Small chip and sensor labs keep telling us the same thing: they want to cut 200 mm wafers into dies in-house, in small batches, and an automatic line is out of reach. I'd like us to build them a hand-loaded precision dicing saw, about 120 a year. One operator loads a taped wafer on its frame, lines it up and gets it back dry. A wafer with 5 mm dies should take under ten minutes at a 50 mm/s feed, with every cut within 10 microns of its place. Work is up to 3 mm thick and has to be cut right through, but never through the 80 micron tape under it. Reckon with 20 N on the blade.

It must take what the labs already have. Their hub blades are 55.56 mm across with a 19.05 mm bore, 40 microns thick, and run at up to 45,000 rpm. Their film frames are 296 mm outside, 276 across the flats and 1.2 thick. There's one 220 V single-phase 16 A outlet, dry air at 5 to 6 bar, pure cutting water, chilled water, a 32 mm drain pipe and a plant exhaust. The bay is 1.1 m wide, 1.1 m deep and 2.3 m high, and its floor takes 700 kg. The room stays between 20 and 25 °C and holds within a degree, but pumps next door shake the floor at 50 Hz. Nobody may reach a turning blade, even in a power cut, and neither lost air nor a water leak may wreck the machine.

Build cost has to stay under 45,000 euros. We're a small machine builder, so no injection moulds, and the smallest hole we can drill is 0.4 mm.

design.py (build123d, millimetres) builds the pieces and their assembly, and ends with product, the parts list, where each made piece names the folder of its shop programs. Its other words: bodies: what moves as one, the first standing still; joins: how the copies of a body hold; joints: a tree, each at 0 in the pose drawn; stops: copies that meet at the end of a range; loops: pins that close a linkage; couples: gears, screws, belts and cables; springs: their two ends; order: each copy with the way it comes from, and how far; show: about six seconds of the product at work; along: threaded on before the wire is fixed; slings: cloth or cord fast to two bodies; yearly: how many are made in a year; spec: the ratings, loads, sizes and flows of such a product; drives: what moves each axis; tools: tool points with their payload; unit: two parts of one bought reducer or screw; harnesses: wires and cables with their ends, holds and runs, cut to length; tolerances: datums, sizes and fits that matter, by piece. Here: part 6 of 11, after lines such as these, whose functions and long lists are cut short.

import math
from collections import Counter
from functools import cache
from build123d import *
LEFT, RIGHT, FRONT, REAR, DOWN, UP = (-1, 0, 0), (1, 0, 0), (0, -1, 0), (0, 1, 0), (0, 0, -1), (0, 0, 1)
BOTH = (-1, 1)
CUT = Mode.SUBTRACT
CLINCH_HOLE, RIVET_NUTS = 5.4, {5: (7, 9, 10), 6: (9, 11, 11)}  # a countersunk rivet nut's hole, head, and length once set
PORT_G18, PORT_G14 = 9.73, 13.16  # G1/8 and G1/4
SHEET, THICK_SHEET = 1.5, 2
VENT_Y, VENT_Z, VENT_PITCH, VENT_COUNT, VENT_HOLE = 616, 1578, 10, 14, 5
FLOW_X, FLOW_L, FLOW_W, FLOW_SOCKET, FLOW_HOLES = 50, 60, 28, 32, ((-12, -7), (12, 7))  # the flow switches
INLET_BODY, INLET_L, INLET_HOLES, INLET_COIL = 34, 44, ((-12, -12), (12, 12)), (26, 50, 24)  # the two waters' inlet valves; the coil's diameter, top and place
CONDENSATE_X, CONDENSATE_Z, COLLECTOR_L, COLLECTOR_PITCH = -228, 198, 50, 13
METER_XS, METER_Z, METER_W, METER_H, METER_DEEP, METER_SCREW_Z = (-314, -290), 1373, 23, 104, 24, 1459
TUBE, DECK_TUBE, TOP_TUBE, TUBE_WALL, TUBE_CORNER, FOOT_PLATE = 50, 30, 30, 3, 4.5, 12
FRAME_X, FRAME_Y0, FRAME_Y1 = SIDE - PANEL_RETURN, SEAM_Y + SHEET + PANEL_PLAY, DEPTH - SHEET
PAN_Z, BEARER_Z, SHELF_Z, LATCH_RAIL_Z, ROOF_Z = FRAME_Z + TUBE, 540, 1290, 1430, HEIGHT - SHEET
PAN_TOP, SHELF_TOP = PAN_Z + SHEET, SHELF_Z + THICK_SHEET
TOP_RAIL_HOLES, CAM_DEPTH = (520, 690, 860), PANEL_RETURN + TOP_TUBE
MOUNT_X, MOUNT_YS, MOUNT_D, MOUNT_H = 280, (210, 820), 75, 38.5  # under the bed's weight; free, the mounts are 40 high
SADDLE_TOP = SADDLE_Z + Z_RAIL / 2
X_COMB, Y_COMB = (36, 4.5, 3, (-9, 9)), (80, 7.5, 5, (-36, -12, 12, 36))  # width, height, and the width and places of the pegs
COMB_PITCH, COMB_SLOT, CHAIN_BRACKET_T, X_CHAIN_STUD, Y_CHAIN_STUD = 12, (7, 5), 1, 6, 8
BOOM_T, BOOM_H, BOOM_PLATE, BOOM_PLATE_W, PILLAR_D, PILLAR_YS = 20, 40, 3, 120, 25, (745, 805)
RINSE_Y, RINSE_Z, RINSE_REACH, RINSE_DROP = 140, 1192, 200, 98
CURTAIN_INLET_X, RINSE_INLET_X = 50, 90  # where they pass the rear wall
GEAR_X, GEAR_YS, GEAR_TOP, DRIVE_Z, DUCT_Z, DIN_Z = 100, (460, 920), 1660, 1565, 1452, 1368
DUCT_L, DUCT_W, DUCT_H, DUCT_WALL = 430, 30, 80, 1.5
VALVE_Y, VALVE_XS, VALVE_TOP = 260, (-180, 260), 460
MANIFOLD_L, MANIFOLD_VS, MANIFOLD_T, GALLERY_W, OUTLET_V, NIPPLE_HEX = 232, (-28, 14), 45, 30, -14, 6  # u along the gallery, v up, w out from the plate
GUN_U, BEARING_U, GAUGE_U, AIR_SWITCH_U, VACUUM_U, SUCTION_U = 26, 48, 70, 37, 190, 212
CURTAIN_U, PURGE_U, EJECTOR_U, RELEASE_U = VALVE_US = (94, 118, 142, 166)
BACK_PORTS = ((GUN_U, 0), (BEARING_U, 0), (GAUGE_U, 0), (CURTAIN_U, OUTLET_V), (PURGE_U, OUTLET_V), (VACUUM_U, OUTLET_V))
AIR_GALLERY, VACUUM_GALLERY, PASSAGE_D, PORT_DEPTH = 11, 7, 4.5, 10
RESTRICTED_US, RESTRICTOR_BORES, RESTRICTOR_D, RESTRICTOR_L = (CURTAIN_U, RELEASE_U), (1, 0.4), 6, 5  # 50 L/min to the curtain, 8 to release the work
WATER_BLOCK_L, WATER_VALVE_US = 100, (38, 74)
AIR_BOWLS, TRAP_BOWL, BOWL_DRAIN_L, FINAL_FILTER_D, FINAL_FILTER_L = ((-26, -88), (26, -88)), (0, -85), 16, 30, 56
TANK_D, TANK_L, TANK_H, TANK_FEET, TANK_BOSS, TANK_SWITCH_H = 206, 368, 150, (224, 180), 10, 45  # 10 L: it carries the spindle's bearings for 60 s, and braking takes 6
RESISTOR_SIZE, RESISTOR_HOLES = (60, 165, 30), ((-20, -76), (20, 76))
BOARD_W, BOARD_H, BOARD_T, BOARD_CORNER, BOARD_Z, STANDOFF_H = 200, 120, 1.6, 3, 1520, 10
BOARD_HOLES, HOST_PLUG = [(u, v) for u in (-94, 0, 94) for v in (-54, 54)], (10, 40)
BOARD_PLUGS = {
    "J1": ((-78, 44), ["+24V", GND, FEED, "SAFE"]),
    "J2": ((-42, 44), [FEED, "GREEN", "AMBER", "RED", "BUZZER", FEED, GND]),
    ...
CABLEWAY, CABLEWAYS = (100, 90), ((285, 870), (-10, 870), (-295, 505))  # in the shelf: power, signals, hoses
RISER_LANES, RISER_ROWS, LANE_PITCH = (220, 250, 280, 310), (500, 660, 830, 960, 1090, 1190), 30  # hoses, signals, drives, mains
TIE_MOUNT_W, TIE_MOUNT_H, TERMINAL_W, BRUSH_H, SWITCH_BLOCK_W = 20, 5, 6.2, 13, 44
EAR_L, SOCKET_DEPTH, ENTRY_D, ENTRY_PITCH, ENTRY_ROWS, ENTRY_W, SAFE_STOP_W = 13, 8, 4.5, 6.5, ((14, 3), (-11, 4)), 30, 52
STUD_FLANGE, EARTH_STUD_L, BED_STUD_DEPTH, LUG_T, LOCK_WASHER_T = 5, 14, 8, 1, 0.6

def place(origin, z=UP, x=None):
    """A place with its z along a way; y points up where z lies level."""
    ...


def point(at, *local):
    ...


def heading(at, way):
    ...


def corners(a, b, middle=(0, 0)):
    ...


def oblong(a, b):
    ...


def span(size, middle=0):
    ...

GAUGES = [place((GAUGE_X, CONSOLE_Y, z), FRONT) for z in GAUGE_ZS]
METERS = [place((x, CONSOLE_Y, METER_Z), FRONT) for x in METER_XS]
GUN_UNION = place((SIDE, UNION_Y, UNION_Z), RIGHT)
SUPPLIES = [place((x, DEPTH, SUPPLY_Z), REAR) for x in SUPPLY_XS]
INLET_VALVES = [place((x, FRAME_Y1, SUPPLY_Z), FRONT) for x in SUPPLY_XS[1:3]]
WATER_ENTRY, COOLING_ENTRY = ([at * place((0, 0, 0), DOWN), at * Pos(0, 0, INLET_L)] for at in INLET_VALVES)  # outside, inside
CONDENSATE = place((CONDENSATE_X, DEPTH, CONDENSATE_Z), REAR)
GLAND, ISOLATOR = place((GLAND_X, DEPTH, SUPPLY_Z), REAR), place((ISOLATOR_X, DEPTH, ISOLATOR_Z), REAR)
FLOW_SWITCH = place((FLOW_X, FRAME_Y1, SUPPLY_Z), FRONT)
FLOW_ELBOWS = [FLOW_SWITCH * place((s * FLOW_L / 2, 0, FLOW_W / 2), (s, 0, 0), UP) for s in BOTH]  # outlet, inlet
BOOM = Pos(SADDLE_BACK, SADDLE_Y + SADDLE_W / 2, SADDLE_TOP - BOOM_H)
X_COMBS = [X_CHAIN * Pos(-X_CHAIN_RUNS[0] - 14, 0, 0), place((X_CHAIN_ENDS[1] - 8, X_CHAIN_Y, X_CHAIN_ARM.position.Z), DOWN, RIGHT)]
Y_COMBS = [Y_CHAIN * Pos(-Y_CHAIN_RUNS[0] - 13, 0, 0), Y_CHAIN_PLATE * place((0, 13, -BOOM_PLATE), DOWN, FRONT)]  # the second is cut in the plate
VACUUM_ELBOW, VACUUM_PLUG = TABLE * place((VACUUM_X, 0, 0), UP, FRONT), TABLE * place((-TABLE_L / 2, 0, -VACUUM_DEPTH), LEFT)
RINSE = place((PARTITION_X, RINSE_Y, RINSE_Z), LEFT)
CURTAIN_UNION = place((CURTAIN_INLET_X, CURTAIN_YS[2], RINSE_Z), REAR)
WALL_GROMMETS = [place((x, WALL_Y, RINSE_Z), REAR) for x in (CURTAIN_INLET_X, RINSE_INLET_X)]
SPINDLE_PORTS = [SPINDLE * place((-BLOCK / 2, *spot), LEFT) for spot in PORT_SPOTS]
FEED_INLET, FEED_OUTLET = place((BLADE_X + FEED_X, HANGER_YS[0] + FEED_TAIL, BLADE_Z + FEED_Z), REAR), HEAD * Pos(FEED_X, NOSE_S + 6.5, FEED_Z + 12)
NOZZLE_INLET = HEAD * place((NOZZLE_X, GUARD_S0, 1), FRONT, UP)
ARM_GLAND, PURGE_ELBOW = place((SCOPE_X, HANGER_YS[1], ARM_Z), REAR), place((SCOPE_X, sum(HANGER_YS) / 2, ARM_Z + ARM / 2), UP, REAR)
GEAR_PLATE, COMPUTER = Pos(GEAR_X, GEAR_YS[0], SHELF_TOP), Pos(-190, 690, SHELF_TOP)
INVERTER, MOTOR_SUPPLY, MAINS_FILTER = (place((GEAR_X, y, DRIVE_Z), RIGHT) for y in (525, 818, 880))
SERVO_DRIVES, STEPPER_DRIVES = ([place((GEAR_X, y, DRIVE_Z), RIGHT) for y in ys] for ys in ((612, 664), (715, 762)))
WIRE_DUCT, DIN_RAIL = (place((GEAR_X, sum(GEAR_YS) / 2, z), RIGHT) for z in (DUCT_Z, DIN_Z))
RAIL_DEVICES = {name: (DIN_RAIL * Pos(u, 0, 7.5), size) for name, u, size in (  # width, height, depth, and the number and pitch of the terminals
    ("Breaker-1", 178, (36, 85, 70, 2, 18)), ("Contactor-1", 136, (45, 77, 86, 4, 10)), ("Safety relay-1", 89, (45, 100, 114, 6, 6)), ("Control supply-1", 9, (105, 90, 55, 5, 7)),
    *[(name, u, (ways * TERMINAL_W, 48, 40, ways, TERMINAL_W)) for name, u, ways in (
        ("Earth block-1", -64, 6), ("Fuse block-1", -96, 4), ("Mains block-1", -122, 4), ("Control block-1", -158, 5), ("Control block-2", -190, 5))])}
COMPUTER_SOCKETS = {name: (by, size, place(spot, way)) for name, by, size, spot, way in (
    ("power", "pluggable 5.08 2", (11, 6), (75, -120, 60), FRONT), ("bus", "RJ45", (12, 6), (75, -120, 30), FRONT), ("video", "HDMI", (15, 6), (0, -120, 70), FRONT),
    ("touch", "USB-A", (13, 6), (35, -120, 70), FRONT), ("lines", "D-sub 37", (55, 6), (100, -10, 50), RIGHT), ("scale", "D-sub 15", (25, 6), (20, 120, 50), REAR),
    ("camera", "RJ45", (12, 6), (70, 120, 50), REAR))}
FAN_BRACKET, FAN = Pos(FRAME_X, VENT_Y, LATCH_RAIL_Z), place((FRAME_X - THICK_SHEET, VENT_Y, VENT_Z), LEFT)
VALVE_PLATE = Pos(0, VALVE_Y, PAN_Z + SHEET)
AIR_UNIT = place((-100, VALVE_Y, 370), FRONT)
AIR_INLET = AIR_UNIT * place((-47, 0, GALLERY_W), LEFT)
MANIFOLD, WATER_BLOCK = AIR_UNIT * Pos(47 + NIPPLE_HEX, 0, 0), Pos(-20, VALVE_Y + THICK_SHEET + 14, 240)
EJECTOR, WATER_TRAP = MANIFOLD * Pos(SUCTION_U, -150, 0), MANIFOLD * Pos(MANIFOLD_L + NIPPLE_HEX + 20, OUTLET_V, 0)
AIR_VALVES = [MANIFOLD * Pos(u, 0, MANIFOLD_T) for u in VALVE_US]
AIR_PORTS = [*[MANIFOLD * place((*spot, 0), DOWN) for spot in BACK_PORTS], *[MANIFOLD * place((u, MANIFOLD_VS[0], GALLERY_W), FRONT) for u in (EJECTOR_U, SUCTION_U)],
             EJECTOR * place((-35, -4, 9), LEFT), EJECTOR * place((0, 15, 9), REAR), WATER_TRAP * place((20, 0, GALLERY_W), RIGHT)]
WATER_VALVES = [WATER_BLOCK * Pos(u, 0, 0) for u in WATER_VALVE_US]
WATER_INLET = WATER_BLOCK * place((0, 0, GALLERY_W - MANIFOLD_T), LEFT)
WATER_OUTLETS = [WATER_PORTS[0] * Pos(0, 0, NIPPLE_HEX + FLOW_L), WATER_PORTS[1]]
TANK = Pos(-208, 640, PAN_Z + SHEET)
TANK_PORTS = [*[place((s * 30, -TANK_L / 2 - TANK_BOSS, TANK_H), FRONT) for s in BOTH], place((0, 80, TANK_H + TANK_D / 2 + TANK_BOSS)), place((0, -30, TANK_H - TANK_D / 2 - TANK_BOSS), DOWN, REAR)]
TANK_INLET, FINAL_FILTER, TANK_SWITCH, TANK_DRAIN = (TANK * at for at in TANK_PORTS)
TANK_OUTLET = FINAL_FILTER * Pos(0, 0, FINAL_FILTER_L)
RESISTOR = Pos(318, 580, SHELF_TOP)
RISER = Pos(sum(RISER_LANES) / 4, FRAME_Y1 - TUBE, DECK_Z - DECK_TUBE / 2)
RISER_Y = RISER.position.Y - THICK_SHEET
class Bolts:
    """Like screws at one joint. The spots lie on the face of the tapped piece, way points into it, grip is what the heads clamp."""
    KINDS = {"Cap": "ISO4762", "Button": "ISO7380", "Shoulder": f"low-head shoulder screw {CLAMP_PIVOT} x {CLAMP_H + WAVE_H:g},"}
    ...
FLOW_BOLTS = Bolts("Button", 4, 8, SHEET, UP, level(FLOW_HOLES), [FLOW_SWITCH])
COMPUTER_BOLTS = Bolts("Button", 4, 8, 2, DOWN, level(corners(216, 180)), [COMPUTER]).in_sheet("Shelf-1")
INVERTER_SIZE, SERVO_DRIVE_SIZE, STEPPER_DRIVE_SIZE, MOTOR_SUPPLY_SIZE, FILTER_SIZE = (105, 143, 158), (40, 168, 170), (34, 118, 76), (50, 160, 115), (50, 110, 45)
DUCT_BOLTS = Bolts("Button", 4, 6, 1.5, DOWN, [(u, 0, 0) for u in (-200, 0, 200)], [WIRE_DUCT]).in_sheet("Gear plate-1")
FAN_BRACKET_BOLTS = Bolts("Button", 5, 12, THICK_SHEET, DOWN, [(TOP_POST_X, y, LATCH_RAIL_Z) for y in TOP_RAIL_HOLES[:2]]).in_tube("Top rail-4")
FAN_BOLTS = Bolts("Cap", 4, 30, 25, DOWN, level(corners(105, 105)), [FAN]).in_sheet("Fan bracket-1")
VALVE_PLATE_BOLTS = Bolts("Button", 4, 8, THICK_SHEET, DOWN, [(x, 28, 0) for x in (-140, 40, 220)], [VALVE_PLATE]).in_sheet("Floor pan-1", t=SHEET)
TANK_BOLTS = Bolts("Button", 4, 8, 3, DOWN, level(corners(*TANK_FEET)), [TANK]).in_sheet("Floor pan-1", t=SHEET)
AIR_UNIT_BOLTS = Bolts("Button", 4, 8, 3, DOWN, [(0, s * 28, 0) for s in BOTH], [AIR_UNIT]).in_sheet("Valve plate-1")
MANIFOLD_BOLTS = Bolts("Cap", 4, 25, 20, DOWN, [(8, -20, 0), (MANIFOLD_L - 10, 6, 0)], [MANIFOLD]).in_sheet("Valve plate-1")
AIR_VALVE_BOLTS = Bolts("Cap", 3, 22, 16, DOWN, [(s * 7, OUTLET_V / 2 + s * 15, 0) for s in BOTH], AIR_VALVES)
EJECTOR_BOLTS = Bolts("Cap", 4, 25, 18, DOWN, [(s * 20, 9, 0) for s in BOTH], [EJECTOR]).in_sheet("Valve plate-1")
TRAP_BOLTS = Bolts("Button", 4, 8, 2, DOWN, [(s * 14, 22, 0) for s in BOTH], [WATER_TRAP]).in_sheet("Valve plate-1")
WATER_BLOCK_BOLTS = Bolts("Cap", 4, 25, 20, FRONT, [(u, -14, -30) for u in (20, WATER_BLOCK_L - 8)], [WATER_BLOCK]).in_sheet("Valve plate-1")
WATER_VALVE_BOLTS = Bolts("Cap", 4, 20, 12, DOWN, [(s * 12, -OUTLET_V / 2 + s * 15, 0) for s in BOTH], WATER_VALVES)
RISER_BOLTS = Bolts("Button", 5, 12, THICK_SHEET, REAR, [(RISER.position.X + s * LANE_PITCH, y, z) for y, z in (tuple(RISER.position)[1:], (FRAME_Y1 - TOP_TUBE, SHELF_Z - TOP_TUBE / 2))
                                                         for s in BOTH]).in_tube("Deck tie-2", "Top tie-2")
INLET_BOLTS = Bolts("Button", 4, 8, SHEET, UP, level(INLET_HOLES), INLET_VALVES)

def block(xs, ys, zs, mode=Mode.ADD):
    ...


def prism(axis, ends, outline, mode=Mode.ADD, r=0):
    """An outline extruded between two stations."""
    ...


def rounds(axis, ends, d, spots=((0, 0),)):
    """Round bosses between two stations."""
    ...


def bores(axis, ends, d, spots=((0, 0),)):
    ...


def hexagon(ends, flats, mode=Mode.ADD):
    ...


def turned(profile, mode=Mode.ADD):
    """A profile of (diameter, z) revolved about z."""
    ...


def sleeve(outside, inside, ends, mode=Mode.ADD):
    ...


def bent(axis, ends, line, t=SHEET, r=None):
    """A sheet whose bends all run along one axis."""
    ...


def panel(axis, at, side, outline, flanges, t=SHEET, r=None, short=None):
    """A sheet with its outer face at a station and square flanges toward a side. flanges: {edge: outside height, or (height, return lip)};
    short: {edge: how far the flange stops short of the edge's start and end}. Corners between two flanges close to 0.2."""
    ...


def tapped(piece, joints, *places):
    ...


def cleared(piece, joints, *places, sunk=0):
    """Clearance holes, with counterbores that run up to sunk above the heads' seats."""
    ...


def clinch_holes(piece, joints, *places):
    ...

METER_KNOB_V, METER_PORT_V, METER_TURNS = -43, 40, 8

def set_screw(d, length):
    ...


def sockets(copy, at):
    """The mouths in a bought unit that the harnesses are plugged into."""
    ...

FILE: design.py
def din_device(copy):
    at, (w, h, deep, ways, pitch) = RAIL_DEVICES[copy]
    half = [(17.5, 0), (17.5, -1), (16.9, -1), (18, -4), (19.5, -4), (19.5, 0), (h / 2, 0), (h / 2, 0.7 * deep), (h / 4, 0.7 * deep), (h / 4, deep)]
    poles = [(k - (ways - 1) / 2) * pitch for k in range(ways)]
    with BuildPart() as device:
        prism("x", span(w), half + [(-v, z) for v, z in half[::-1]])
        for s in BOTH:  # the wires' entries, and the wells of their screws
            bores("y", span(2 * SOCKET_DEPTH, s * h / 2), ENTRY_D, [(u, min(0.45 * deep, ENTRY_W)) for u in poles])
            bores("z", span(SOCKET_DEPTH, 0.7 * deep), 4.5, [(u, s * (h / 2 - 5)) for u in poles])
        if copy == "Safety relay-1":  # a second tier, for the drives
            bores("y", span(2 * SOCKET_DEPTH, h / 2), ENTRY_D, [(u, SAFE_STOP_W - 7.5) for u in poles])
        if copy == "Breaker-1":
            prism("x", span(w - 8), [(-4, deep), (8, deep), (12, deep + 8), (7, deep + 9)])  # toggle
        sockets(copy, at)
    return device.part


def on_rail(name):
    return each([at for copy, (at, _) in RAIL_DEVICES.items() if copy.startswith(name)], din_device(f"{name}-1"))


def make_duct_lid():
    with BuildPart() as lid:
        half = [(DUCT_W / 2 + v, DUCT_H + w) for v, w in ((DUCT_WALL, DUCT_WALL), (DUCT_WALL, -4.5), (0.2, -4.5), (-0.6, -3), (0, -3), (0, 0))]
        prism("x", span(DUCT_L), half + [(-v, w) for v, w in half[::-1]])
    return lid.part


def make_door_filter():
    with BuildPart() as mat:
        prism("z", (0, 8), oblong(span(160), span(160)), r=6)
        block(span(144), span(144), (0, 2), CUT)
    return mat.part


def make_earth_stud():
    with BuildPart() as stud:
        turned([(0, 0), (9, 0), (9, STUD_FLANGE), (5, STUD_FLANGE), (5, EARTH_STUD_L - 0.5), (4, EARTH_STUD_L), (0, EARTH_STUD_L)])
    return stud.part


def make_bed_earth_stud():
    with BuildPart() as stud:
        add(make_earth_stud())
        hexagon((0, STUD_FLANGE), 10)
        rounds("z", (-BED_STUD_DEPTH, 0), 5)
    return stud.part


def make_earth_lock_washer():
    with BuildPart() as washer:
        sleeve(10, 5.3, (0, LOCK_WASHER_T))
        with PolarLocations(5, 11):
            Box(2.6, 0.6, 4 * LOCK_WASHER_T, mode=CUT)
    return washer.part


def make_wire_duct():
    with BuildPart() as duct:
        block(span(DUCT_L), span(DUCT_W), (0, DUCT_H))
        block(span(DUCT_L), span(DUCT_W - 2 * DUCT_WALL), (DUCT_WALL, DUCT_H), CUT)
        with Locations((0, 0, DUCT_H / 2 + 12)):
            with GridLocations(20, 1, 21, 1):
                Box(10, DUCT_W, DUCT_H, mode=CUT)
        for s in BOTH:  # the lid snaps in here
            block(span(DUCT_L), span(1.4, s * DUCT_W / 2), (DUCT_H - 5, DUCT_H - 3), CUT)
        cleared(duct, [DUCT_BOLTS], WIRE_DUCT)
    return duct.part


def make_computer():
    with BuildPart() as case:
        block(span(232), span(240), (0, 2))
        block(span(200), span(240), (0, 120))
        with Locations((0, 0, 120)):
            with GridLocations(12, 1, 16, 1):
                Box(7, 240, 24, mode=CUT)
        for _, size, at in COMPUTER_SOCKETS.values():
            with Locations(at):
                Box(*size, 20, mode=CUT)
        cleared(case, [COMPUTER_BOLTS], COMPUTER)
    return case.part


def make_fan_bracket():
    rise = VENT_Z - LATCH_RAIL_Z
    with BuildPart() as sheet:
        bent("y", (TOP_RAIL_HOLES[0] - 15 - VENT_Y, TOP_RAIL_HOLES[1] + 15 - VENT_Y), [(-28, 0), (0, 0), (0, rise + 72)], THICK_SHEET)
        block(span(6), (-150, -76), (14, 2 * rise), CUT)  # passes the latch's tongue
        bores("x", span(6), 116, [(0, rise)])
        clinch_holes(sheet, [FAN_BOLTS], FAN_BRACKET)
        cleared(sheet, [FAN_BRACKET_BOLTS], FAN_BRACKET)
    return sheet.part


def make_fan():
    with BuildPart() as fan:
        prism("z", (0, 25), oblong(span(120), span(120)), r=6)
        sleeve(115, 42, (0, 25), CUT)
        with Locations((0, 0, 12)):
            with PolarLocations(38, 7):
                Box(39, 24, 1.5, rotation=(40, 0, 0))
        bores("z", (0, 25), 4.5, corners(105, 105))
    return fan.part


def make_valve_plate():
    with BuildPart() as sheet:
        panel("y", 0, 1, oblong(VALVE_XS, (0, VALVE_TOP - PAN_Z - SHEET)), dict.fromkeys((0, 1, 3), 45), THICK_SHEET)
        prism("y", span(6), [point(VALVE_PLATE.inverse() * MANIFOLD, *spot, 0)[::2] for spot in oblong((GUN_U - 10, VACUUM_U + 10), (OUTLET_V - 10, 10))], CUT, r=6)  # passes the outlets
        clinch_holes(sheet, [AIR_UNIT_BOLTS, MANIFOLD_BOLTS, EJECTOR_BOLTS, WATER_BLOCK_BOLTS, TRAP_BOLTS], VALVE_PLATE)
        cleared(sheet, [VALVE_PLATE_BOLTS], VALVE_PLATE)
    return sheet.part


def bowl(u, floor):
    """A filter's bowl, whose drain valve ends in a push-in socket."""
    rounds("y", (floor, 0), 36, [(u, GALLERY_W)])
    rounds("y", (floor - BOWL_DRAIN_L, floor), 13, [(u, GALLERY_W)])
    bores("y", (floor - BOWL_DRAIN_L, floor - 2), 6, [(u, GALLERY_W)])


def make_air_unit():
    with BuildPart() as unit:
        block(span(16), span(72), (0, 3))
        block(span(94), span(40), (0, 50))
        for spot in AIR_BOWLS:
            bowl(*spot)
        rounds("y", (0, 68), 30, [(-26, 30)])  # regulator knob
        bores("x", span(94), PORT_G14, [(0, 30)])
        cleared(unit, [AIR_UNIT_BOLTS], AIR_UNIT)
    return unit.part


def make_air_reservoir():
    wide, apart = TANK_FEET

    def shell(inset):
        with BuildPart() as drum:
            rounds("y", span(TANK_L - 2 * inset), TANK_D - 2 * inset, [(0, TANK_H)])
            fillet(drum.edges().filter_by(GeomType.CIRCLE), 60 - inset)
        return drum.part

    with BuildPart() as tank:
        add(shell(0))
        for y in span(apart):
            block(span(wide + 16), span(30, y), (0, 3))
            for s in BOTH:
                block(span(3, s * 80), span(30, y), (0, TANK_H))
        with Locations(*TANK_PORTS):
            Cylinder(9, TANK_BOSS + 2, align=(Align.CENTER, Align.CENTER, Align.MAX))
            Cylinder(PORT_G18 / 2, 2 * TANK_BOSS + 10, mode=CUT)
        add(shell(2), mode=CUT)
        block(span(157), span(TANK_L), (0, 3), CUT)  # the supply hoses pass between the legs
        cleared(tank, [TANK_BOLTS], TANK)
    return tank.part


def make_final_filter():
    """The last thing that the bearings' air passes before their hose."""
    with BuildPart() as case:
        turned([(5, -6), (PORT_G18, -6), (PORT_G18, 0), (16, 0), (16, 7), (FINAL_FILTER_D, 9), (FINAL_FILTER_D, FINAL_FILTER_L - 4), (18, FINAL_FILTER_L), (5, FINAL_FILTER_L)])
        hexagon((0, 6), 17)
        bores("z", (0, 6), 5)
        bores("z", (FINAL_FILTER_L - PORT_DEPTH, FINAL_FILTER_L), PORT_G18)
    return case.part


def make_bearing_air_switch():
    """On the reservoir; its contact enables the inverter."""
    with BuildPart() as switch:
        turned([(0, -6), (PORT_G18, -6), (PORT_G18, 0), (20, 0), (20, TANK_SWITCH_H - 6), (10, TANK_SWITCH_H), (0, TANK_SWITCH_H)])
        hexagon((0, 12), 22)
        bores("z", (-6, 8), 3)
    return switch.part


def make_air_manifold():
    """The air gallery runs in from the left and the vacuum gallery from the right; the release valve joins them."""
    low, high = MANIFOLD_VS
    with BuildPart() as bar:
        block((0, MANIFOLD_L), MANIFOLD_VS, (0, MANIFOLD_T))
        for ends, d, v in (((0, RELEASE_U + 4), AIR_GALLERY, 0), ((0, 14), PORT_G14, 0), ((RELEASE_U - 7, MANIFOLD_L), VACUUM_GALLERY, OUTLET_V), ((MANIFOLD_L - PORT_DEPTH, MANIFOLD_L), PORT_G18, OUTLET_V)):
            bores("x", ends, d, [(v, GALLERY_W)])
        with Locations(place((RELEASE_U - 7, OUTLET_V, GALLERY_W), LEFT)):  # the drill's point
            Cone(VACUUM_GALLERY / 2, 0, 0.3 * VACUUM_GALLERY, align=(Align.CENTER, Align.CENTER, Align.MIN), mode=CUT)
        bores("z", (GALLERY_W, MANIFOLD_T), PASSAGE_D, [(u, 0) for u in VALVE_US])
        bores("z", (GALLERY_W - 3, MANIFOLD_T), PASSAGE_D, [(u, OUTLET_V) for u in VALVE_US])
        bores("z", (MANIFOLD_T - RESTRICTOR_L - 4, MANIFOLD_T), RESTRICTOR_D, [(u, OUTLET_V) for u in RESTRICTED_US])
        bores("z", (0, GALLERY_W), PASSAGE_D, BACK_PORTS)
        bores("z", (0, PORT_DEPTH), PORT_G18, BACK_PORTS)
        for u, face, to in ((AIR_SWITCH_U, high, 0), (VACUUM_U, high, OUTLET_V), (EJECTOR_U, low, OUTLET_V), (SUCTION_U, low, OUTLET_V)):
            bores("y", (face, to), PASSAGE_D - 1, [(u, GALLERY_W)])
            bores("y", (face, face - math.copysign(PORT_DEPTH - 2, face)), PORT_G18, [(u, GALLERY_W)])
        tapped(bar, [AIR_VALVE_BOLTS], MANIFOLD)
        cleared(bar, [MANIFOLD_BOLTS], MANIFOLD, sunk=MANIFOLD_T)
    return bar.part


def restrictor(bore):
    with BuildPart() as jet:
        add(set_screw(RESTRICTOR_D, RESTRICTOR_L))
        bores("z", (-RESTRICTOR_L, 0), bore)
    return jet.part


def make_water_manifold():
    gallery = GALLERY_W - MANIFOLD_T
    with BuildPart() as bar:
        block((0, WATER_BLOCK_L), (-14, 32), (-40, 0))
        bores("x", (0, WATER_VALVE_US[1] + 5), 8.5, [(0, gallery)])
        bores("x", (0, 14), PORT_G14, [(0, gallery)])
        bores("z", (gallery, 0), PASSAGE_D, [(u, v) for u in WATER_VALVE_US for v in (0, -OUTLET_V)])
        for ends, d in (((-OUTLET_V - 4, 32), 6.5), ((32 - PORT_DEPTH, 32), PORT_G18)):
            bores("y", ends, d, [(u, gallery) for u in WATER_VALVE_US])
        tapped(bar, [WATER_VALVE_BOLTS], WATER_BLOCK)
        cleared(bar, [WATER_BLOCK_BOLTS], WATER_BLOCK, sunk=30)
    return bar.part


def double_nipple(port):
    _, long, flats, bore = PORT_THREADS[port]
    with BuildPart() as nipple:
        rounds("z", (-long, NIPPLE_HEX + long), port)
        hexagon((0, NIPPLE_HEX), flats)
        bores("z", (-long, NIPPLE_HEX + long), bore)
    return nipple.part


def make_air_valve():
    middle = OUTLET_V / 2
    with BuildPart() as valve:
        block(span(22), span(38, middle), (0, 16))
        prism("z", (16, 52), oblong(span(20), span(20, middle)), r=3)  # coil
        bores("z", (0, 10), PASSAGE_D, [(0, 0), (0, OUTLET_V)])
        bores("y", (OUTLET_V, 0), 3, [(0, 7)])  # seat
        cleared(valve, [AIR_VALVE_BOLTS], AIR_VALVES[0])
    return valve.part


def make_ejector():
    with BuildPart() as ejector:
        block(span(70), span(30), (0, 18))
        rounds("x", (35, 70), 16, [(-4, 9)])  # silencer
        bores("x", (-35, 70), 6, [(-4, 9)])
        bores("x", (-35, -27), PORT_G18, [(-4, 9)])
        bores("y", (-4, 15), 5, [(0, 9)])
        bores("y", (7, 15), PORT_G18, [(0, 9)])
        cleared(ejector, [EJECTOR_BOLTS], EJECTOR)
    return ejector.part


def make_pressure_switch():
    with BuildPart() as switch:
        rounds("z", (-6, 0), PORT_G18)
        hexagon((0, 8), 14)
        prism("z", (8, 40), oblong(span(30), span(30)), r=2)
        block(span(22), (14, 15), (22, 36), CUT)  # display
        bores("z", (-6, 8), 3)
    return switch.part


def make_water_trap():
    with BuildPart() as trap:
        block(span(40), (0, 28), (0, 2))
        block(span(40), span(30), (0, GALLERY_W + 20))
        bowl(*TRAP_BOWL)  # vacuum holds its drain shut, and each release pulse empties it
        bores("x", span(40), PORT_G18, [(0, GALLERY_W)])
        cleared(trap, [TRAP_BOLTS], WATER_TRAP)
    return trap.part


def make_water_valve():
    middle = -OUTLET_V / 2
    with BuildPart() as valve:
        prism("z", (0, 12), oblong(span(34), span(40, middle)), r=3)
        rounds("z", (12, 56), 28, [(0, middle)])  # coil
        bores("z", (0, 9), PASSAGE_D, [(0, 0), (0, -OUTLET_V)])
        bores("y", (0, -OUTLET_V), 3, [(0, 6)])  # seat
        cleared(valve, [WATER_VALVE_BOLTS], WATER_VALVES[0])
    return valve.part


def make_inlet_valve():
    """Shuts a water supply at the cabinet's wall when the pan is wet, the stop button is pressed or the mains is off."""
    d, top, middle = INLET_COIL
    with BuildPart() as valve:
        prism("z", (0, INLET_L), oblong(span(INLET_BODY), span(INLET_BODY)), r=2)
        rounds("y", (0, top), d, [(0, middle)])
        bores("z", (0, INLET_L), 4)  # seat
        for face in (0, INLET_L):
            bores("z", span(2 * PORT_DEPTH, face), PORT_G14)
        tapped(valve, [INLET_BOLTS], INLET_VALVES[0])
    return valve.part


def make_flow_switch():
    """One lies in the spindle's cooling return and enables the inverter; the other lies in the blade's water, and the saw feeds only while it is made."""
    with BuildPart() as switch:
        prism("x", span(FLOW_L), oblong(span(FLOW_W), (0, FLOW_W)), r=2)
        prism("y", (FLOW_W / 2, FLOW_SOCKET - 8), oblong(span(44), span(16, FLOW_W / 2)), r=3)  # the reed contact's housing
        rounds("y", (FLOW_SOCKET - 8, FLOW_SOCKET), 8, [(0, FLOW_W / 2)])
        bores("y", (FLOW_SOCKET - 7, FLOW_SOCKET), 6, [(0, FLOW_W / 2)])
        bores("x", span(FLOW_L), 6, [(0, FLOW_W / 2)])
        for s in BOTH:
            bores("x", span(2 * PORT_DEPTH, s * FLOW_L / 2), PORT_G18, [(0, FLOW_W / 2)])
        tapped(switch, [FLOW_BOLTS], FLOW_SWITCH)
    return switch.part


def make_interface_board():
    with BuildPart() as board:
        prism("z", (0, BOARD_T), oblong(span(BOARD_W), span(BOARD_H)), r=BOARD_CORNER)
        bores("z", (0, BOARD_T), 3.2, [*BOARD_HOLES, *[(u, HOST_PLUG[1]) for u in span(63.5, HOST_PLUG[0])]])  # D-sub 37
    return board.part


def make_cable_riser():
    back, joggle = TUBE - TOP_TUBE, RISER_ROWS[-1] + 25 - RISER.position.Z
    with BuildPart() as sheet:
        bent("x", span(4 * LANE_PITCH + 16), [(0, RISER_ROWS[0] - 20 - RISER.position.Z), (0, joggle), (back, joggle + back), (back, SHELF_Z - 3 - RISER.position.Z)], THICK_SHEET)
        for z in RISER_ROWS:
            for k in range(-2, 3):
                prism("y", span(6), oblong(span(6, k * LANE_PITCH), span(8, z - RISER.position.Z)), CUT, r=1.5)
        cleared(sheet, [RISER_BOLTS], RISER)
    return sheet.part


def make_edge_trim():
    with BuildPart() as trim:
        for ends, grow, mode in (((-1.5, 0), 4, Mode.ADD), ((0, THICK_SHEET), 0, Mode.ADD), ((THICK_SHEET, THICK_SHEET + 1.5), 4, Mode.ADD), ((-1.5, THICK_SHEET + 1.5), -2, CUT)):
            prism("z", ends, oblong(*[span(size + 2 * grow) for size in CABLEWAY]), mode, 15 + grow)
    return trim.part


def make_tie_mount():  # the bundle lies along x
    with BuildPart() as base:
        prism("z", (0, 2), oblong(span(TIE_MOUNT_W), span(TIE_MOUNT_W)), r=2)
        block(span(11), span(7), (2, TIE_MOUNT_H))
        block(span(5.5), span(7), (2, TIE_MOUNT_H - 1.2), CUT)
    return base.part

# ---- Standard parts
CAP_HEADS = {3: (5.5, 2.5), 4: (7, 3), 5: (8.5, 4), 6: (10, 5), 8: (13, 6), 10: (16, 8), 12: (18, 10)}
BUTTON_HEADS = {3: (5.7, 2), 4: (7.6, 2.5), 5: (9.5, 3)}


@cache
def make_screw(head, d, length):
    wide, key = (CAP_HEADS if head == "Cap" else BUTTON_HEADS)[d]
    high, tip = d if head == "Cap" else 0.55 * d, min(0.12 * d, 0.6)
    crown = [(wide, 0.9 * high), (0.9 * wide, high)] if head == "Cap" else [(wide, 0.15 * high), (0.91 * wide, 0.4 * high), (0.45 * wide, high)]
    with BuildPart() as screw:
        turned([(0, -length), (d - 2 * tip, -length), (d, tip - length), (d, 0), (wide, 0), *crown, (0, high)])
        hexagon((0.45 * high, high), key, CUT)
    return screw.part


def screws(head, d, length):
    return [face * Pos(0, 0, bolts.grip) * make_screw(head, d, length) for bolts in Bolts.every if (bolts.head, bolts.d, bolts.length) == (head, d, length) for face in bolts.faces]


def washer(outside, bore, t):
    with BuildPart() as ring:
        sleeve(outside, bore, (0, t))
    return ring.part


PORT_THREADS = {5: (0.8, 4, 8, 2.5), PORT_G18: (0.907, 6, 13, 4.5), PORT_G14: (1.337, 8, 17, 7)}  # pitch, length, across flats, bore
FITTING_H, ELBOW_H, ELBOW_REACH = 19, 14, 21


def push_in_fitting(port, tube=6):
    _, long, flats, bore = PORT_THREADS[port]
    with BuildPart() as fitting:
        turned([(0, -long), (port, -long), (port, 0), (tube + 5.8, 0), (tube + 5.8, FITTING_H - 2.5), (tube + 2, FITTING_H - 2.5), (tube + 2, FITTING_H - 1.2), (tube + 5, FITTING_H - 1.2),
                (tube + 5, FITTING_H), (0, FITTING_H)])
        hexagon((0, 5), max(flats, tube + 6))
        bores("z", (-long, FITTING_H), min(bore, tube - 1.5))
        bores("z", (2, FITTING_H), tube)
    return fitting.part


def push_in_elbow(port, tube=6):
    _, long, flats, bore = PORT_THREADS[port]
    with BuildPart() as elbow:
        turned([(0, -long), (port, -long), (port, 0), (flats - 1, 0), (flats - 1, ELBOW_H), (0, ELBOW_H)])
        hexagon((0, 5), flats)
        rounds("x", (-flats / 2, ELBOW_REACH - 2.5), tube + 6.8, [(0, ELBOW_H)])
        rounds("x", (0, ELBOW_REACH), tube + 4, [(0, ELBOW_H)])  # release collar
        bores("z", (-long, ELBOW_H), min(bore, tube - 1.5))
        bores("x", (-2.5, ELBOW_REACH), tube, [(0, ELBOW_H)])
    return elbow.part


def cable_gland(d, flats, high, cable):
    with BuildPart() as gland:
        turned([(0, -8), (d, -8), (d, 7), (flats - 1, 7), (flats - 1, high - 5), (d - 1, high), (0, high)])
        for ends in ((0, 3.5), (7, high - 6)):
            hexagon(ends, flats)
        bores("z", (-8, high), cable)
    return gland.part


def reducing_union(pipe):
    with BuildPart() as union:
        turned([(pipe, -18), (pipe + 6, -18), (pipe + 6, 1), (12, 3), (12, 20), (6, 20), (6, 3), (4.5, 3), (4.5, 0), (pipe, 0)])
    return union.part


def grommet(hole, bore, t=SHEET):
    with BuildPart() as ring:
        rounds("z", (0, 2), hole + 4)
        fillet(ring.edges(), 0.8)
        turned([(0, 0), (hole, 0), (hole, -t), (hole + 1.6, -t), (hole - 1, -t - 3), (0, -t - 3)])  # the cone leads it into its hole
        bores("z", (-t - 3, 2), bore)
    return ring.part


def make_clinch_nut():
    with BuildPart() as nut:
        turned([(4, -0.9), (CLINCH_HOLE, -0.9), (CLINCH_HOLE, 0), (7.9, 0), (7.9, 2), (4, 2)])
    return nut.part


def clinch_nuts(name):
    return each([face * place((0, 0, -bolts.wall), DOWN) for bolts in Bolts.every if bolts.nut == name for face in bolts.faces], make_clinch_nut())


def make_rivet_nut(d):
    """As set: the neck is folded to a collar behind the wall."""
    hole, head, long = RIVET_NUTS[d]
    fold = -TUBE_WALL - 1.2
    with BuildPart() as nut:
        turned([(hole - 1.4, 0), (head, 0), (hole, (hole - head) / 2), (hole, -TUBE_WALL), (head, -TUBE_WALL), (head, fold), (hole, fold), (hole, -long), (d, -long), (d, fold), (hole - 1.4, fold)])
    return nut.part


def rivet_nuts(d):
    return each([face for bolts in Bolts.every if bolts.nut == f"Rivet nut M{d}" for face in bolts.faces], make_rivet_nut(d))


# ---- Hoses and wiring. In a run, the numbers are free lengths and the points are where the fitter leads it
TIE_MOUNTS = []


def tie(on, spot, side, along, bundle):
    """A cable tie round a bridge; the bundle lies on one side of it."""
    return {"tie": on, "at": tuple(Vector(spot) + Vector(side) * bundle / 2), "along": along}


def mounts(on, side, along, bundle, **spots):
    """Tie mounts that are stuck on a face."""
    first = len(TIE_MOUNTS) + 1
    TIE_MOUNTS.extend((on, place(spot, side, along)) for spot in spots.values())
    return {name: tie(f"Tie mount-{k}", Vector(spot) + Vector(side) * TIE_MOUNT_H, side, along, bundle) for k, (name, spot) in enumerate(spots.items(), first)}


def riser(lane, *bundles, shift=0):
    """The ties of one lane from below, r0 to r5."""
    return {f"r{k}": tie("Cable riser-1", (RISER_LANES[lane] + shift, RISER_Y, z), FRONT, UP, d) for k, (z, d) in enumerate(zip(RISER_ROWS, bundles)) if d}


def x_chain(v, bundle):
    return {name: tie(f"X chain comb-{k}", point(Pos(0, v, 0) * at, 0, 0, X_COMB[1]), heading(at, UP), RIGHT, bundle) for k, (name, at) in enumerate(zip(("x in", "x out"), X_COMBS), 1)}


def y_chain(v, bundle):
    return {"y in": tie("Y chain comb-1", point(Pos(v, 0, 0) * Y_COMBS[0], 0, 0, Y_COMB[1]), UP, FRONT, bundle),
            "y out": tie("Y chain plate-1", point(Pos(v, 0, 0) * Y_COMBS[1], 0, 0, CHAIN_BRACKET_T), DOWN, FRONT, bundle)}


def end(on, by, at, spot=(0, 0, 0), out=UP, row=None, **more):
    """The end of a cable or hose, in the coordinates of the piece that it is on."""
    return {"on": on, "by": by, "at": point(at, *spot), "out": heading(at, out), **({"row": heading(at, row)} if row else {}), **more}


def fitting(on, at, mouth=FITTING_H):
    return end(on, "fitting", at, (0, 0, mouth), UP if mouth > 0 else DOWN)


def elbow(on, at):
    return end(on, "fitting", at, (ELBOW_REACH, 0, ELBOW_H), RIGHT)


def air_ports(**numbers):
    return {name: fitting(f"Air fitting-{k}", AIR_PORTS[k - 1]) for name, k in numbers.items()}


def meter_ports(v):
    return {f"meter{k}": fitting(f"Flowmeter-{k}", at * Pos(0, v, 0), -METER_DEEP - 16) for k, at in enumerate(METERS, 1)}


def hoses(*pairs, d=6, colour="blue"):
    return [{"kind": f"PU hose {d}x{d - 2} {colour}", "d": d, "from": a, "to": b} for a, b in pairs]


def harness(name, after, ends, holds, runs, cables=(), wires=()):
    return {"name": name, "after": after, "ends": ends, "holds": holds, "runs": runs, "cables": list(cables), "wires": list(wires)}


def tied(*via):
    return {"via": list(via), "cover": "ties"}


def wrapped(*via):
    return {"via": list(via), "cover": "spiral"}


def chained(*via):
    return {"via": list(via), "chain": True}


BEARER_FRONT = MOUNT_YS[0] - TUBE / 2
HOSES = [
    harness("Air supply", "@supplies", {"union": fitting("Supply union-1", SUPPLIES[0], -9), "unit": fitting("Supply fitting-1", AIR_INLET, 2)},
            mounts("Floor pan-1", UP, REAR, 10, a=(-250, 720, PAN_TOP), b=(-250, 480, PAN_TOP)),
            [["union", 255, "a", 240, "b", 410, (-250, 270, 300), "unit"]], hoses(("union", "unit"), d=10)),
    harness("Water supply", "@supplies", {"union": fitting("Supply fitting-4", WATER_ENTRY[1], 2), "valves": fitting("Supply fitting-2", WATER_INLET, 2)},
            mounts("Floor pan-1", UP, REAR, 10, a=(-190, 720, PAN_TOP), b=(-170, 480, PAN_TOP)),
            [["union", 220, "a", 250, "b", 310, (-130, 320, 210), "valves"]], hoses(("union", "valves"), d=10)),
    harness("Ejector air", "@valves", air_ports(valve=7, ejector=9), {}, [["valve", 130, "ejector"]], hoses(("valve", "ejector"))),
    harness("Ejector suction", "@valves", air_ports(gallery=8, ejector=10), {}, [["gallery", 76, "ejector"]], hoses(("gallery", "ejector"))),
    harness("Reservoir feed", "@valves", {**air_ports(gallery=2), "tank": fitting("Check valve-1", TANK_INLET)}, {}, [["gallery", 320, (-120, 350, 340), "tank"]], hoses(("gallery", "tank"))),
    harness("Gun air", "@right side", {**air_ports(gallery=1), "union": fitting("Hose union-1", GUN_UNION, -22)}, mounts("Bearer-1", REAR, RIGHT, 6, a=(160, BEARER_FRONT + TUBE, 515)),
            [["gallery", 330, (-10, 335, 440), "a", 245, "union"]], hoses(("gallery", "union"))),
    harness("Chuck vacuum", "@valves", {**air_ports(trap=11), "table": elbow("Vacuum elbow-1", VACUUM_ELBOW) | {"after": "@X chain"}},
            mounts("Bearer-1", FRONT, RIGHT, 6, a=(200, BEARER_FRONT, 504), b=(40, BEARER_FRONT, 504)) | x_chain(-6, 6),
            [["trap", 265, (310, 200, 430), "a", 160, "b", 205, (-35, 142, 548), "x in"], chained("x in", 471, "x out"), ["x out", 228, (160, 114, 754), (105, 135, 780), (86, 180, 793), "table"]], hoses(("trap", "table"))),
    harness("Hose trunk", "Splash hood-1",
            {"bearing": fitting("Air fitting-12", TANK_OUTLET), **air_ports(pressure=3, curtain=4, purge=5, vacuum=6),
             **{f"water{k}": fitting(f"Water fitting-{k}", at) for k, at in enumerate(WATER_OUTLETS, 1)},
             "cooling1": fitting("Cooling fitting-2", COOLING_ENTRY[1]), "cooling2": elbow("Cooling elbow-2", FLOW_ELBOWS[1]),
             **{f"head{k}": fitting(f"Head fitting-{k}", at) for k, at in enumerate(SPINDLE_PORTS, 1)}, "arm": elbow("Purge elbow-1", PURGE_ELBOW),
             "pipe": fitting("Curtain union-1", CURTAIN_UNION, 20), "gauge1": fitting("Air gauge-1", GAUGES[0], -42), "gauge2": fitting("Vacuum gauge-1", GAUGES[1], -42), **meter_ports(-METER_PORT_V)},
            {**mounts("Floor pan-1", UP, REAR, 19, a=(60, 560, PAN_TOP), b=(90, 740, PAN_TOP)), **riser(0, 24, 0, 24, 16, 16, 16), **y_chain(-24, 14),
             **mounts("Shelf-1", DOWN, REAR, 16, c=(150, 740, SHELF_Z), d=(70, 620, SHELF_Z)), **mounts("Shelf-1", DOWN, RIGHT, 14, e=(-50, 530, SHELF_Z), f=(-220, 530, SHELF_Z)),
             **mounts("Top rail-3", RIGHT, UP, 10, g=(TOP_TUBE - FRAME_X, 525, 1415))},
            [["bearing", 420, (-135, 335, 270), (-60, 400, 215), (20, 470, 185), "a"], ["pressure", 375, "a"], ["curtain", 365, "a"], ["purge", 365, "a"], ["vacuum", 375, "a"], ["water1", 190, "a"], ["water2", 250, "a"],
             tied("a", 190, "b", 460, (170, 870, 250), "r0"), wrapped("r0", 330, "r2"),
             tied("r2", 131, "r3", 130, "r4", 100, "r5", 225, "c", 155, "d", 175, "e", 170, "f"),
             ["cooling1", 530, (-80, 845, 255), (170, 880, 360), "r0"], ["cooling2", 335, (105, 875, 260), (185, 872, 380), "r0"],
             tied("r2", 275, (170, 860, 925), "y in"), chained("y in", 408, "y out"),
             ["y out", 350, (95, 875, 1045), (65, 750, 1000), "head1"], ["y out", 385, (100, 875, 1040), (80, 720, 988), "head2"], ["y out", 282, (90, 875, 1050), (50, 790, 1005), "head3"],
             ["y out", 255, (85, 875, 1085), (45, 800, 1105), "arm"], ["d", 190, "pipe"],
             ["f", 280, (-310, 490, 1305), "meter1"], ["f", 260, (-295, 480, 1310), "meter2"], tied("f", 225, (-310, 520, 1305), "g"), ["g", 300, "gauge1"], ["g", 250, "gauge2"]],
            hoses(("bearing", "head1"), ("cooling1", "head2"), ("head3", "cooling2"), ("purge", "arm"), ("curtain", "pipe"), ("pressure", "gauge1"), ("vacuum", "gauge2"),
                  ("water1", "meter1"), ("water2", "meter2"))),
    harness("Condensate", "@supplies",
            {**{name: end(copy, "fitting", at, (u, v - BOWL_DRAIN_L, GALLERY_W), FRONT) for name, copy, at, (u, v) in (
                ("filter", "Air unit-1", AIR_UNIT, AIR_BOWLS[0]), ("separator", "Air unit-1", AIR_UNIT, AIR_BOWLS[1]), ("trap", "Water trap-1", WATER_TRAP, TRAP_BOWL))},
             "tank": elbow("Reservoir drain-1", TANK_DRAIN),
             **{f"out{k}": fitting("Condensate collector-1", CONDENSATE * Pos(*spot), -COLLECTOR_L) for k, spot in enumerate(corners(COLLECTOR_PITCH, COLLECTOR_PITCH), 1)}},
            {**mounts("Floor pan-1", UP, RIGHT, 6, a=(100, 200, PAN_TOP), b=(-120, 200, PAN_TOP)), **mounts("Floor pan-1", UP, REAR, 13, c=(CONDENSATE_X, 330, PAN_TOP), d=(CONDENSATE_X, 540, PAN_TOP)),
             **mounts("Floor pan-1", UP, REAR, 15, e=(CONDENSATE_X, 770, PAN_TOP))},
            [["trap", 170, "a", 220, "b", 195, "c"], ["filter", 215, (-185, 240, 195), "c"], ["separator", 275, (-170, 225, 180), "c"], tied("c", 210, "d", 230, "e"), ["tank", 150, "e"],
             *[["e", 155, f"out{k}"] for k in range(1, 5)]],
            hoses(("tank", "out1"), ("filter", "out2"), ("trap", "out3"), ("separator", "out4"), colour="black")),
    harness("Cooling return", "@flow switch", {"switch": elbow("Cooling elbow-1", FLOW_ELBOWS[0]), "union": fitting("Cooling union-1", SUPPLIES[3], -22)}, {},
            [["switch", 120, "union"]], hoses(("switch", "union"))),
    harness("Metered water", "Splash hood-1", {**meter_ports(METER_PORT_V), "head": fitting("Feed union-1", FEED_INLET, 20), "rinse": fitting("Hose union-2", RINSE, -22)},
            {**mounts("Shelf-1", DOWN, RIGHT, 10, a=(-190, 495, SHELF_Z), b=(0, 495, SHELF_Z)), **mounts("Shelf-1", DOWN, REAR, 6, c=(200, 600, SHELF_Z), d=(240, 760, SHELF_Z)), **y_chain(-12, 6),
             "wall": {"by": "Hose grommet-1", "at": point(WALL_GROMMETS[1], 0, 0, -1), "along": REAR}},
            [["meter1", 340, (-310, 450, 1390), (-275, 495, 1290), "a"], ["meter2", 330, (-290, 450, 1390), (-270, 495, 1292), "a"], tied("a", 190, "b"),
             ["b", 175, "wall", 320, (RINSE_INLET_X, RINSE_Y + 60, RINSE_Z), "rinse"],
             ["b", 260, "c", 175, "d", 555, (255, 850, 1150), (220, 865, 980), "y in"], chained("y in", 415, "y out"), ["y out", 277, (50, 895, 1060), "head"]],
            hoses(("meter1", "head"), ("meter2", "rinse"), colour="white")),
    harness("Nozzle hose", "Guard spring-1", {"pipe": fitting("Pipe head fitting-1", FEED_OUTLET), "block": elbow("Nozzle elbow-1", NOZZLE_INLET)}, {},
            [["pipe", 185, (-25, 350, 1125), "block"]], hoses(("pipe", "block"))),
]


POWER_COLOURS, SIGNAL_COLOURS = ("brown", "blue", "black", "white"), ("white", "brown", "green", "yellow", "grey", "pink", "blue", "red")
PHASES, WINDINGS, ENCODER, HALLS, CONTACTS = "U V W PE", "A+ A- B+ B-", "5V 0V D+ D- C+ C-", "5V 0V HU HV HW NTC", "T1 I1 T2 I2"
AFTER_THREADING = {"fitted_in_place": True}
EARTH_STUDS = []


def cable(kind, d, a, b, nets, amps=0.1, first=1):
    """Its cores take the pins from first onward at a, and from 1 at b. Nets that are given as words are named after b."""
    nets = [net if net == "PE" else f"{b} {net}" for net in nets.split()] if isinstance(nets, str) else nets
    colours = ("brown", "black", "grey", "green-yellow") if nets[-1] == "PE" and len(nets) == 4 else ("brown", "black", "blue") if len(nets) == 3 else POWER_COLOURS if len(nets) < 5 else SIGNAL_COLOURS
    return {"kind": f"{len(nets)}x{kind}", "d": d, "from": a, "to": b,
            "cores": [[net, str(first + k), str(k + 1), colour, amps * (net != "PE")] for k, (net, colour) in enumerate(zip(nets, colours))]}


def lead(plug, first, last, b, amps=0.02, kind="0.14 robot cable", d=3.2):
    """A cable from some pins of the interface board."""
    return cable(kind, d, plug, b, BOARD_PLUGS[plug][1][first - 1:last], amps, first)


def board_plugs(*names, **more):
    return {name: {"board": "Interface board-1", "ref": name, **more} for name in names}


def under(unit, by, w, u=0):
    """A socket under a drive, w out from the plate."""
    copy, at, (_, high, _) = unit
    return end(copy, by, at, (u, EAR_L - high / 2, w), FRONT, UP, keyed="labels and coding pins")


def before(unit, by, v, u=0):
    copy, at, (*_, deep) = unit
    return end(copy, by, at, (u, v, deep), UP, RIGHT, keyed="labels and coding pins")


def clamps(name, side):
    """The terminals above (1) or below (-1) a device on the rail."""
    at, (_, high, deep, _, pitch) = RAIL_DEVICES[name]
    return end(name, "ferrule", at, (0, side * high / 2, min(0.45 * deep, ENTRY_W)), (0, side, 0), RIGHT, pitch=pitch)


def socket(name):
    by, _, at = COMPUTER_SOCKETS[name]
    return end("Computer-1", by, COMPUTER * at, row=RIGHT, keyed="labels")


def lug(stud, at):
    return end(stud, "ring M5", at, (0, 0, STUD_FLANGE), RIGHT, UP)


def earth(on, spot, side, out):
    """A ring lug on a stud that is welded to a piece."""
    EARTH_STUDS.append((on, place(spot, side, out)))
    return lug(f"Earth stud-{len(EARTH_STUDS)}", EARTH_STUDS[-1][1])


def strap(name, after, a, b, *via):
    return harness(name, after, {"a": a, "b": b}, {}, [["a", *via, "b"]], wires=[["PE", "a.1", "b.1", "2.5 mm2 flex green-yellow"]])


def patch(name, after, kind, d, a, b, *via, holds=None):
    return harness(name, after, {"a": a, "b": b}, holds or {}, [["a", *via, "b"]], [{"kind": kind, "d": d, "from": "a", "to": "b"}])


def ducted(*via):
    return {"via": list(via), "in": "Wire duct-1", "dressed": True}


def slotted(stop, slot, length, to, side, w=ENTRY_W):
    """Out of the duct by a slot, up (1) or down (-1)."""
    return {"via": [f"d{stop}", length, *[(GEAR_X + w, slot, DUCT_Z + side * v) for v in (0, DUCT_W / 2 + 5)], to], "dressed": True}


def feeds(size, amps, to, *sources):
    """Wires to the pins of an end in turn, each source as (net, pin)."""
    colours = {"L": "black", "N": "light blue", "P": "green-yellow", "+": "red"}
    return [[net, pin, f"{to}.{k}", f"{size} mm2 {colours.get(net[0], 'blue')}", amps * (net != "PE")] for k, (net, pin) in enumerate(sources, 1)]


INVERTER_UNIT, SUPPLY_UNIT, FILTER_UNIT = ("Spindle inverter-1", INVERTER, INVERTER_SIZE), ("Stepper supply-1", MOTOR_SUPPLY, MOTOR_SUPPLY_SIZE), ("Mains filter-1", MAINS_FILTER, FILTER_SIZE)
X_UNIT, THETA_UNIT = ((f"Servo drive-{k}", at, SERVO_DRIVE_SIZE) for k, at in enumerate(SERVO_DRIVES, 1))
Y_UNIT, Z_UNIT = ((f"Stepper drive-{k}", at, STEPPER_DRIVE_SIZE) for k, at in enumerate(STEPPER_DRIVES, 1))
BRANCH_AMPS, CONTROL_AMPS = {"inverter": 8, "x": 2.93, "theta": 2.93, "230V": 1.3}, 0.7  # at 220 V; the inverter's power limit is set to hold it to 8 A
DRIVE_AMPS = round(sum(BRANCH_AMPS.values()), 1)
MAINS_AMPS = DRIVE_AMPS + CONTROL_AMPS
DUCT_WAY_X, DUCT_STOPS = GEAR_X + ENTRY_W, (500, 540, 580, 620, 680, 720, 780, 820, 880)
BOOM_TOP, BOOM_BACK, GEAR_BACK, TOP_TIE_FRONT = SADDLE_TOP, BOOM.position.Y + BOOM_T, GEAR_X - THICK_SHEET, FRAME_Y1 - TOP_TUBE
WIRING = [
    harness("Mains", "@supplies",
            {"plant": {"by": "open", "at": point(GLAND, 0, 0, 90), "out": FRONT}, "jacket": {"by": "strip", "at": (310, 885, 1315), "along": UP},
             "switch": end("Switch block-1", "ferrule", ISOLATOR, (-SWITCH_BLOCK_W / 2, 0, -50), LEFT, REAR, pitch=12), "stud": earth("Gear plate-1", (GEAR_X, 900, 1320), RIGHT, UP)},
            {"gland": {"by": "Mains gland-1", "at": point(GLAND, 0, 0, 10), "along": REAR}, **riser(3, *6 * [10])},
            [["plant", 81, "gland", 335, (270, 880, 310), "r0", 160, "r1", 170, "r2", 130, "r3", 130, "r4", 100, "r5", 131, "jacket"], ["jacket", 130, (320, 905, 1385), "switch"], ["jacket", 260, (200, 885, 1365), "stud"]],
            [{"kind": "3x2.5 cable", "d": 10, "from": "plant", "to": "jacket", "cores": [["L", "1", "1", "brown", MAINS_AMPS], ["N", "2", "2", "blue", MAINS_AMPS], ["PE", "3", "3", "green-yellow", 0]]}],
            [["L", "jacket.1", "switch.1", "2.5 mm2 brown", MAINS_AMPS], ["N", "jacket.2", "switch.2", "2.5 mm2 blue", MAINS_AMPS], ["PE", "jacket.3", "stud.1", "2.5 mm2 green-yellow"]]),
    harness("Breaker feed", "@supplies", {"switch": end("Switch block-1", "ferrule", ISOLATOR, (SWITCH_BLOCK_W / 2, 0, -50), RIGHT, REAR, pitch=12), "breaker": clamps("Breaker-1", -1)}, {},
            [tied("switch", 180, (195, 900, 1350), (165, 865, 1301), "breaker")], wires=feeds(4, MAINS_AMPS, "breaker", ("L1", "switch.1"), ("N1", "switch.2"))),
    harness("Switched mains", "@switchgear", {"contactor": clamps("Contactor-1", -1), "live": clamps("Fuse block-1", -1), "neutral": clamps("Mains block-1", -1), "relay": clamps("Safety relay-1", -1)},
            mounts("Shelf-1", UP, REAR, 7, a=(160, 764, SHELF_TOP), b=(155, 640, SHELF_TOP)), [["contactor", 85, "a", 125, "b", 80, "live"], ["b", 105, "neutral"], ["contactor", 70, (137, 800, 1299), "relay"]],
            wires=[*feeds(4, DRIVE_AMPS, "contactor", ("L4", "live.1"), ("N4", "neutral.1")),
                   *[[f"MIRROR{k}", f"relay.{k}", f"contactor.{k + 2}", "0.5 mm2 yellow", 0.01] for k in (1, 2)]]),
    harness("Safe stop", "@switchgear",
            {"relay": end("Safety relay-1", "ferrule", RAIL_DEVICES["Safety relay-1"][0], (0, 50, SAFE_STOP_W - 7.5), REAR, RIGHT, pitch=6), "inverter": under(INVERTER_UNIT, "pluggable 3.81 4", SAFE_STOP_W, 5),
             **{name: under(unit, "pluggable 3.81 4", SAFE_STOP_W) for name, unit in (("x", X_UNIT), ("theta", THETA_UNIT), ("y", Y_UNIT), ("z", Z_UNIT))}},
            {f"d{y}": {"at": (GEAR_X + SAFE_STOP_W, y, DUCT_Z), "along": REAR} for y in (620, 680, 720, 760)},
            [ducted("d620", 60, "d680", 40, "d720", 40, "d760"),
             *[slotted(*way, SAFE_STOP_W) for way in ((760, 770, 41, "relay", -1), (760, 770, 66, "z", 1), (720, 710, 65, "y", 1), (680, 670, 42, "theta", 1), (620, 610, 41, "x", 1), (620, 530, 132, "inverter", 1))]],
            wires=[*[[net, f"{a}.{first + k}", f"{b}.{k + 1}", "0.5 mm2 yellow", 0.08] for a, first, b in (("relay", 1, "z"), ("z", 3, "y"), ("y", 3, "theta"), ("theta", 3, "x"))
                     for k, net in enumerate(("AXES+", "AXES-"))],
                   *[[net, f"relay.{k + 2}", f"inverter.{k}", "0.5 mm2 yellow", 0.02] for k, net in enumerate(("SPINDLE+", "SPINDLE-", "STANDSTILL1", "STANDSTILL2"), 1)]]),
    harness("Braking", "Braking resistor-1",
            {"inverter": under(INVERTER_UNIT, "pluggable 5.08 2", 125, -40), "resistor": end("Braking resistor-1", "lead", RESISTOR, (0, 13 - RESISTOR_SIZE[1] / 2, 18), FRONT, RIGHT, pitch=6)}, {},
            [{"via": ["inverter", 240, (285, 470, 1370), "resistor"], "cover": "twisted"}],
            wires=[[net, f"inverter.{k}", f"resistor.{k}", "1.5 mm2 silicone white", 1.8] for k, net in enumerate(("DC+", "CHOPPER"), 1)]),
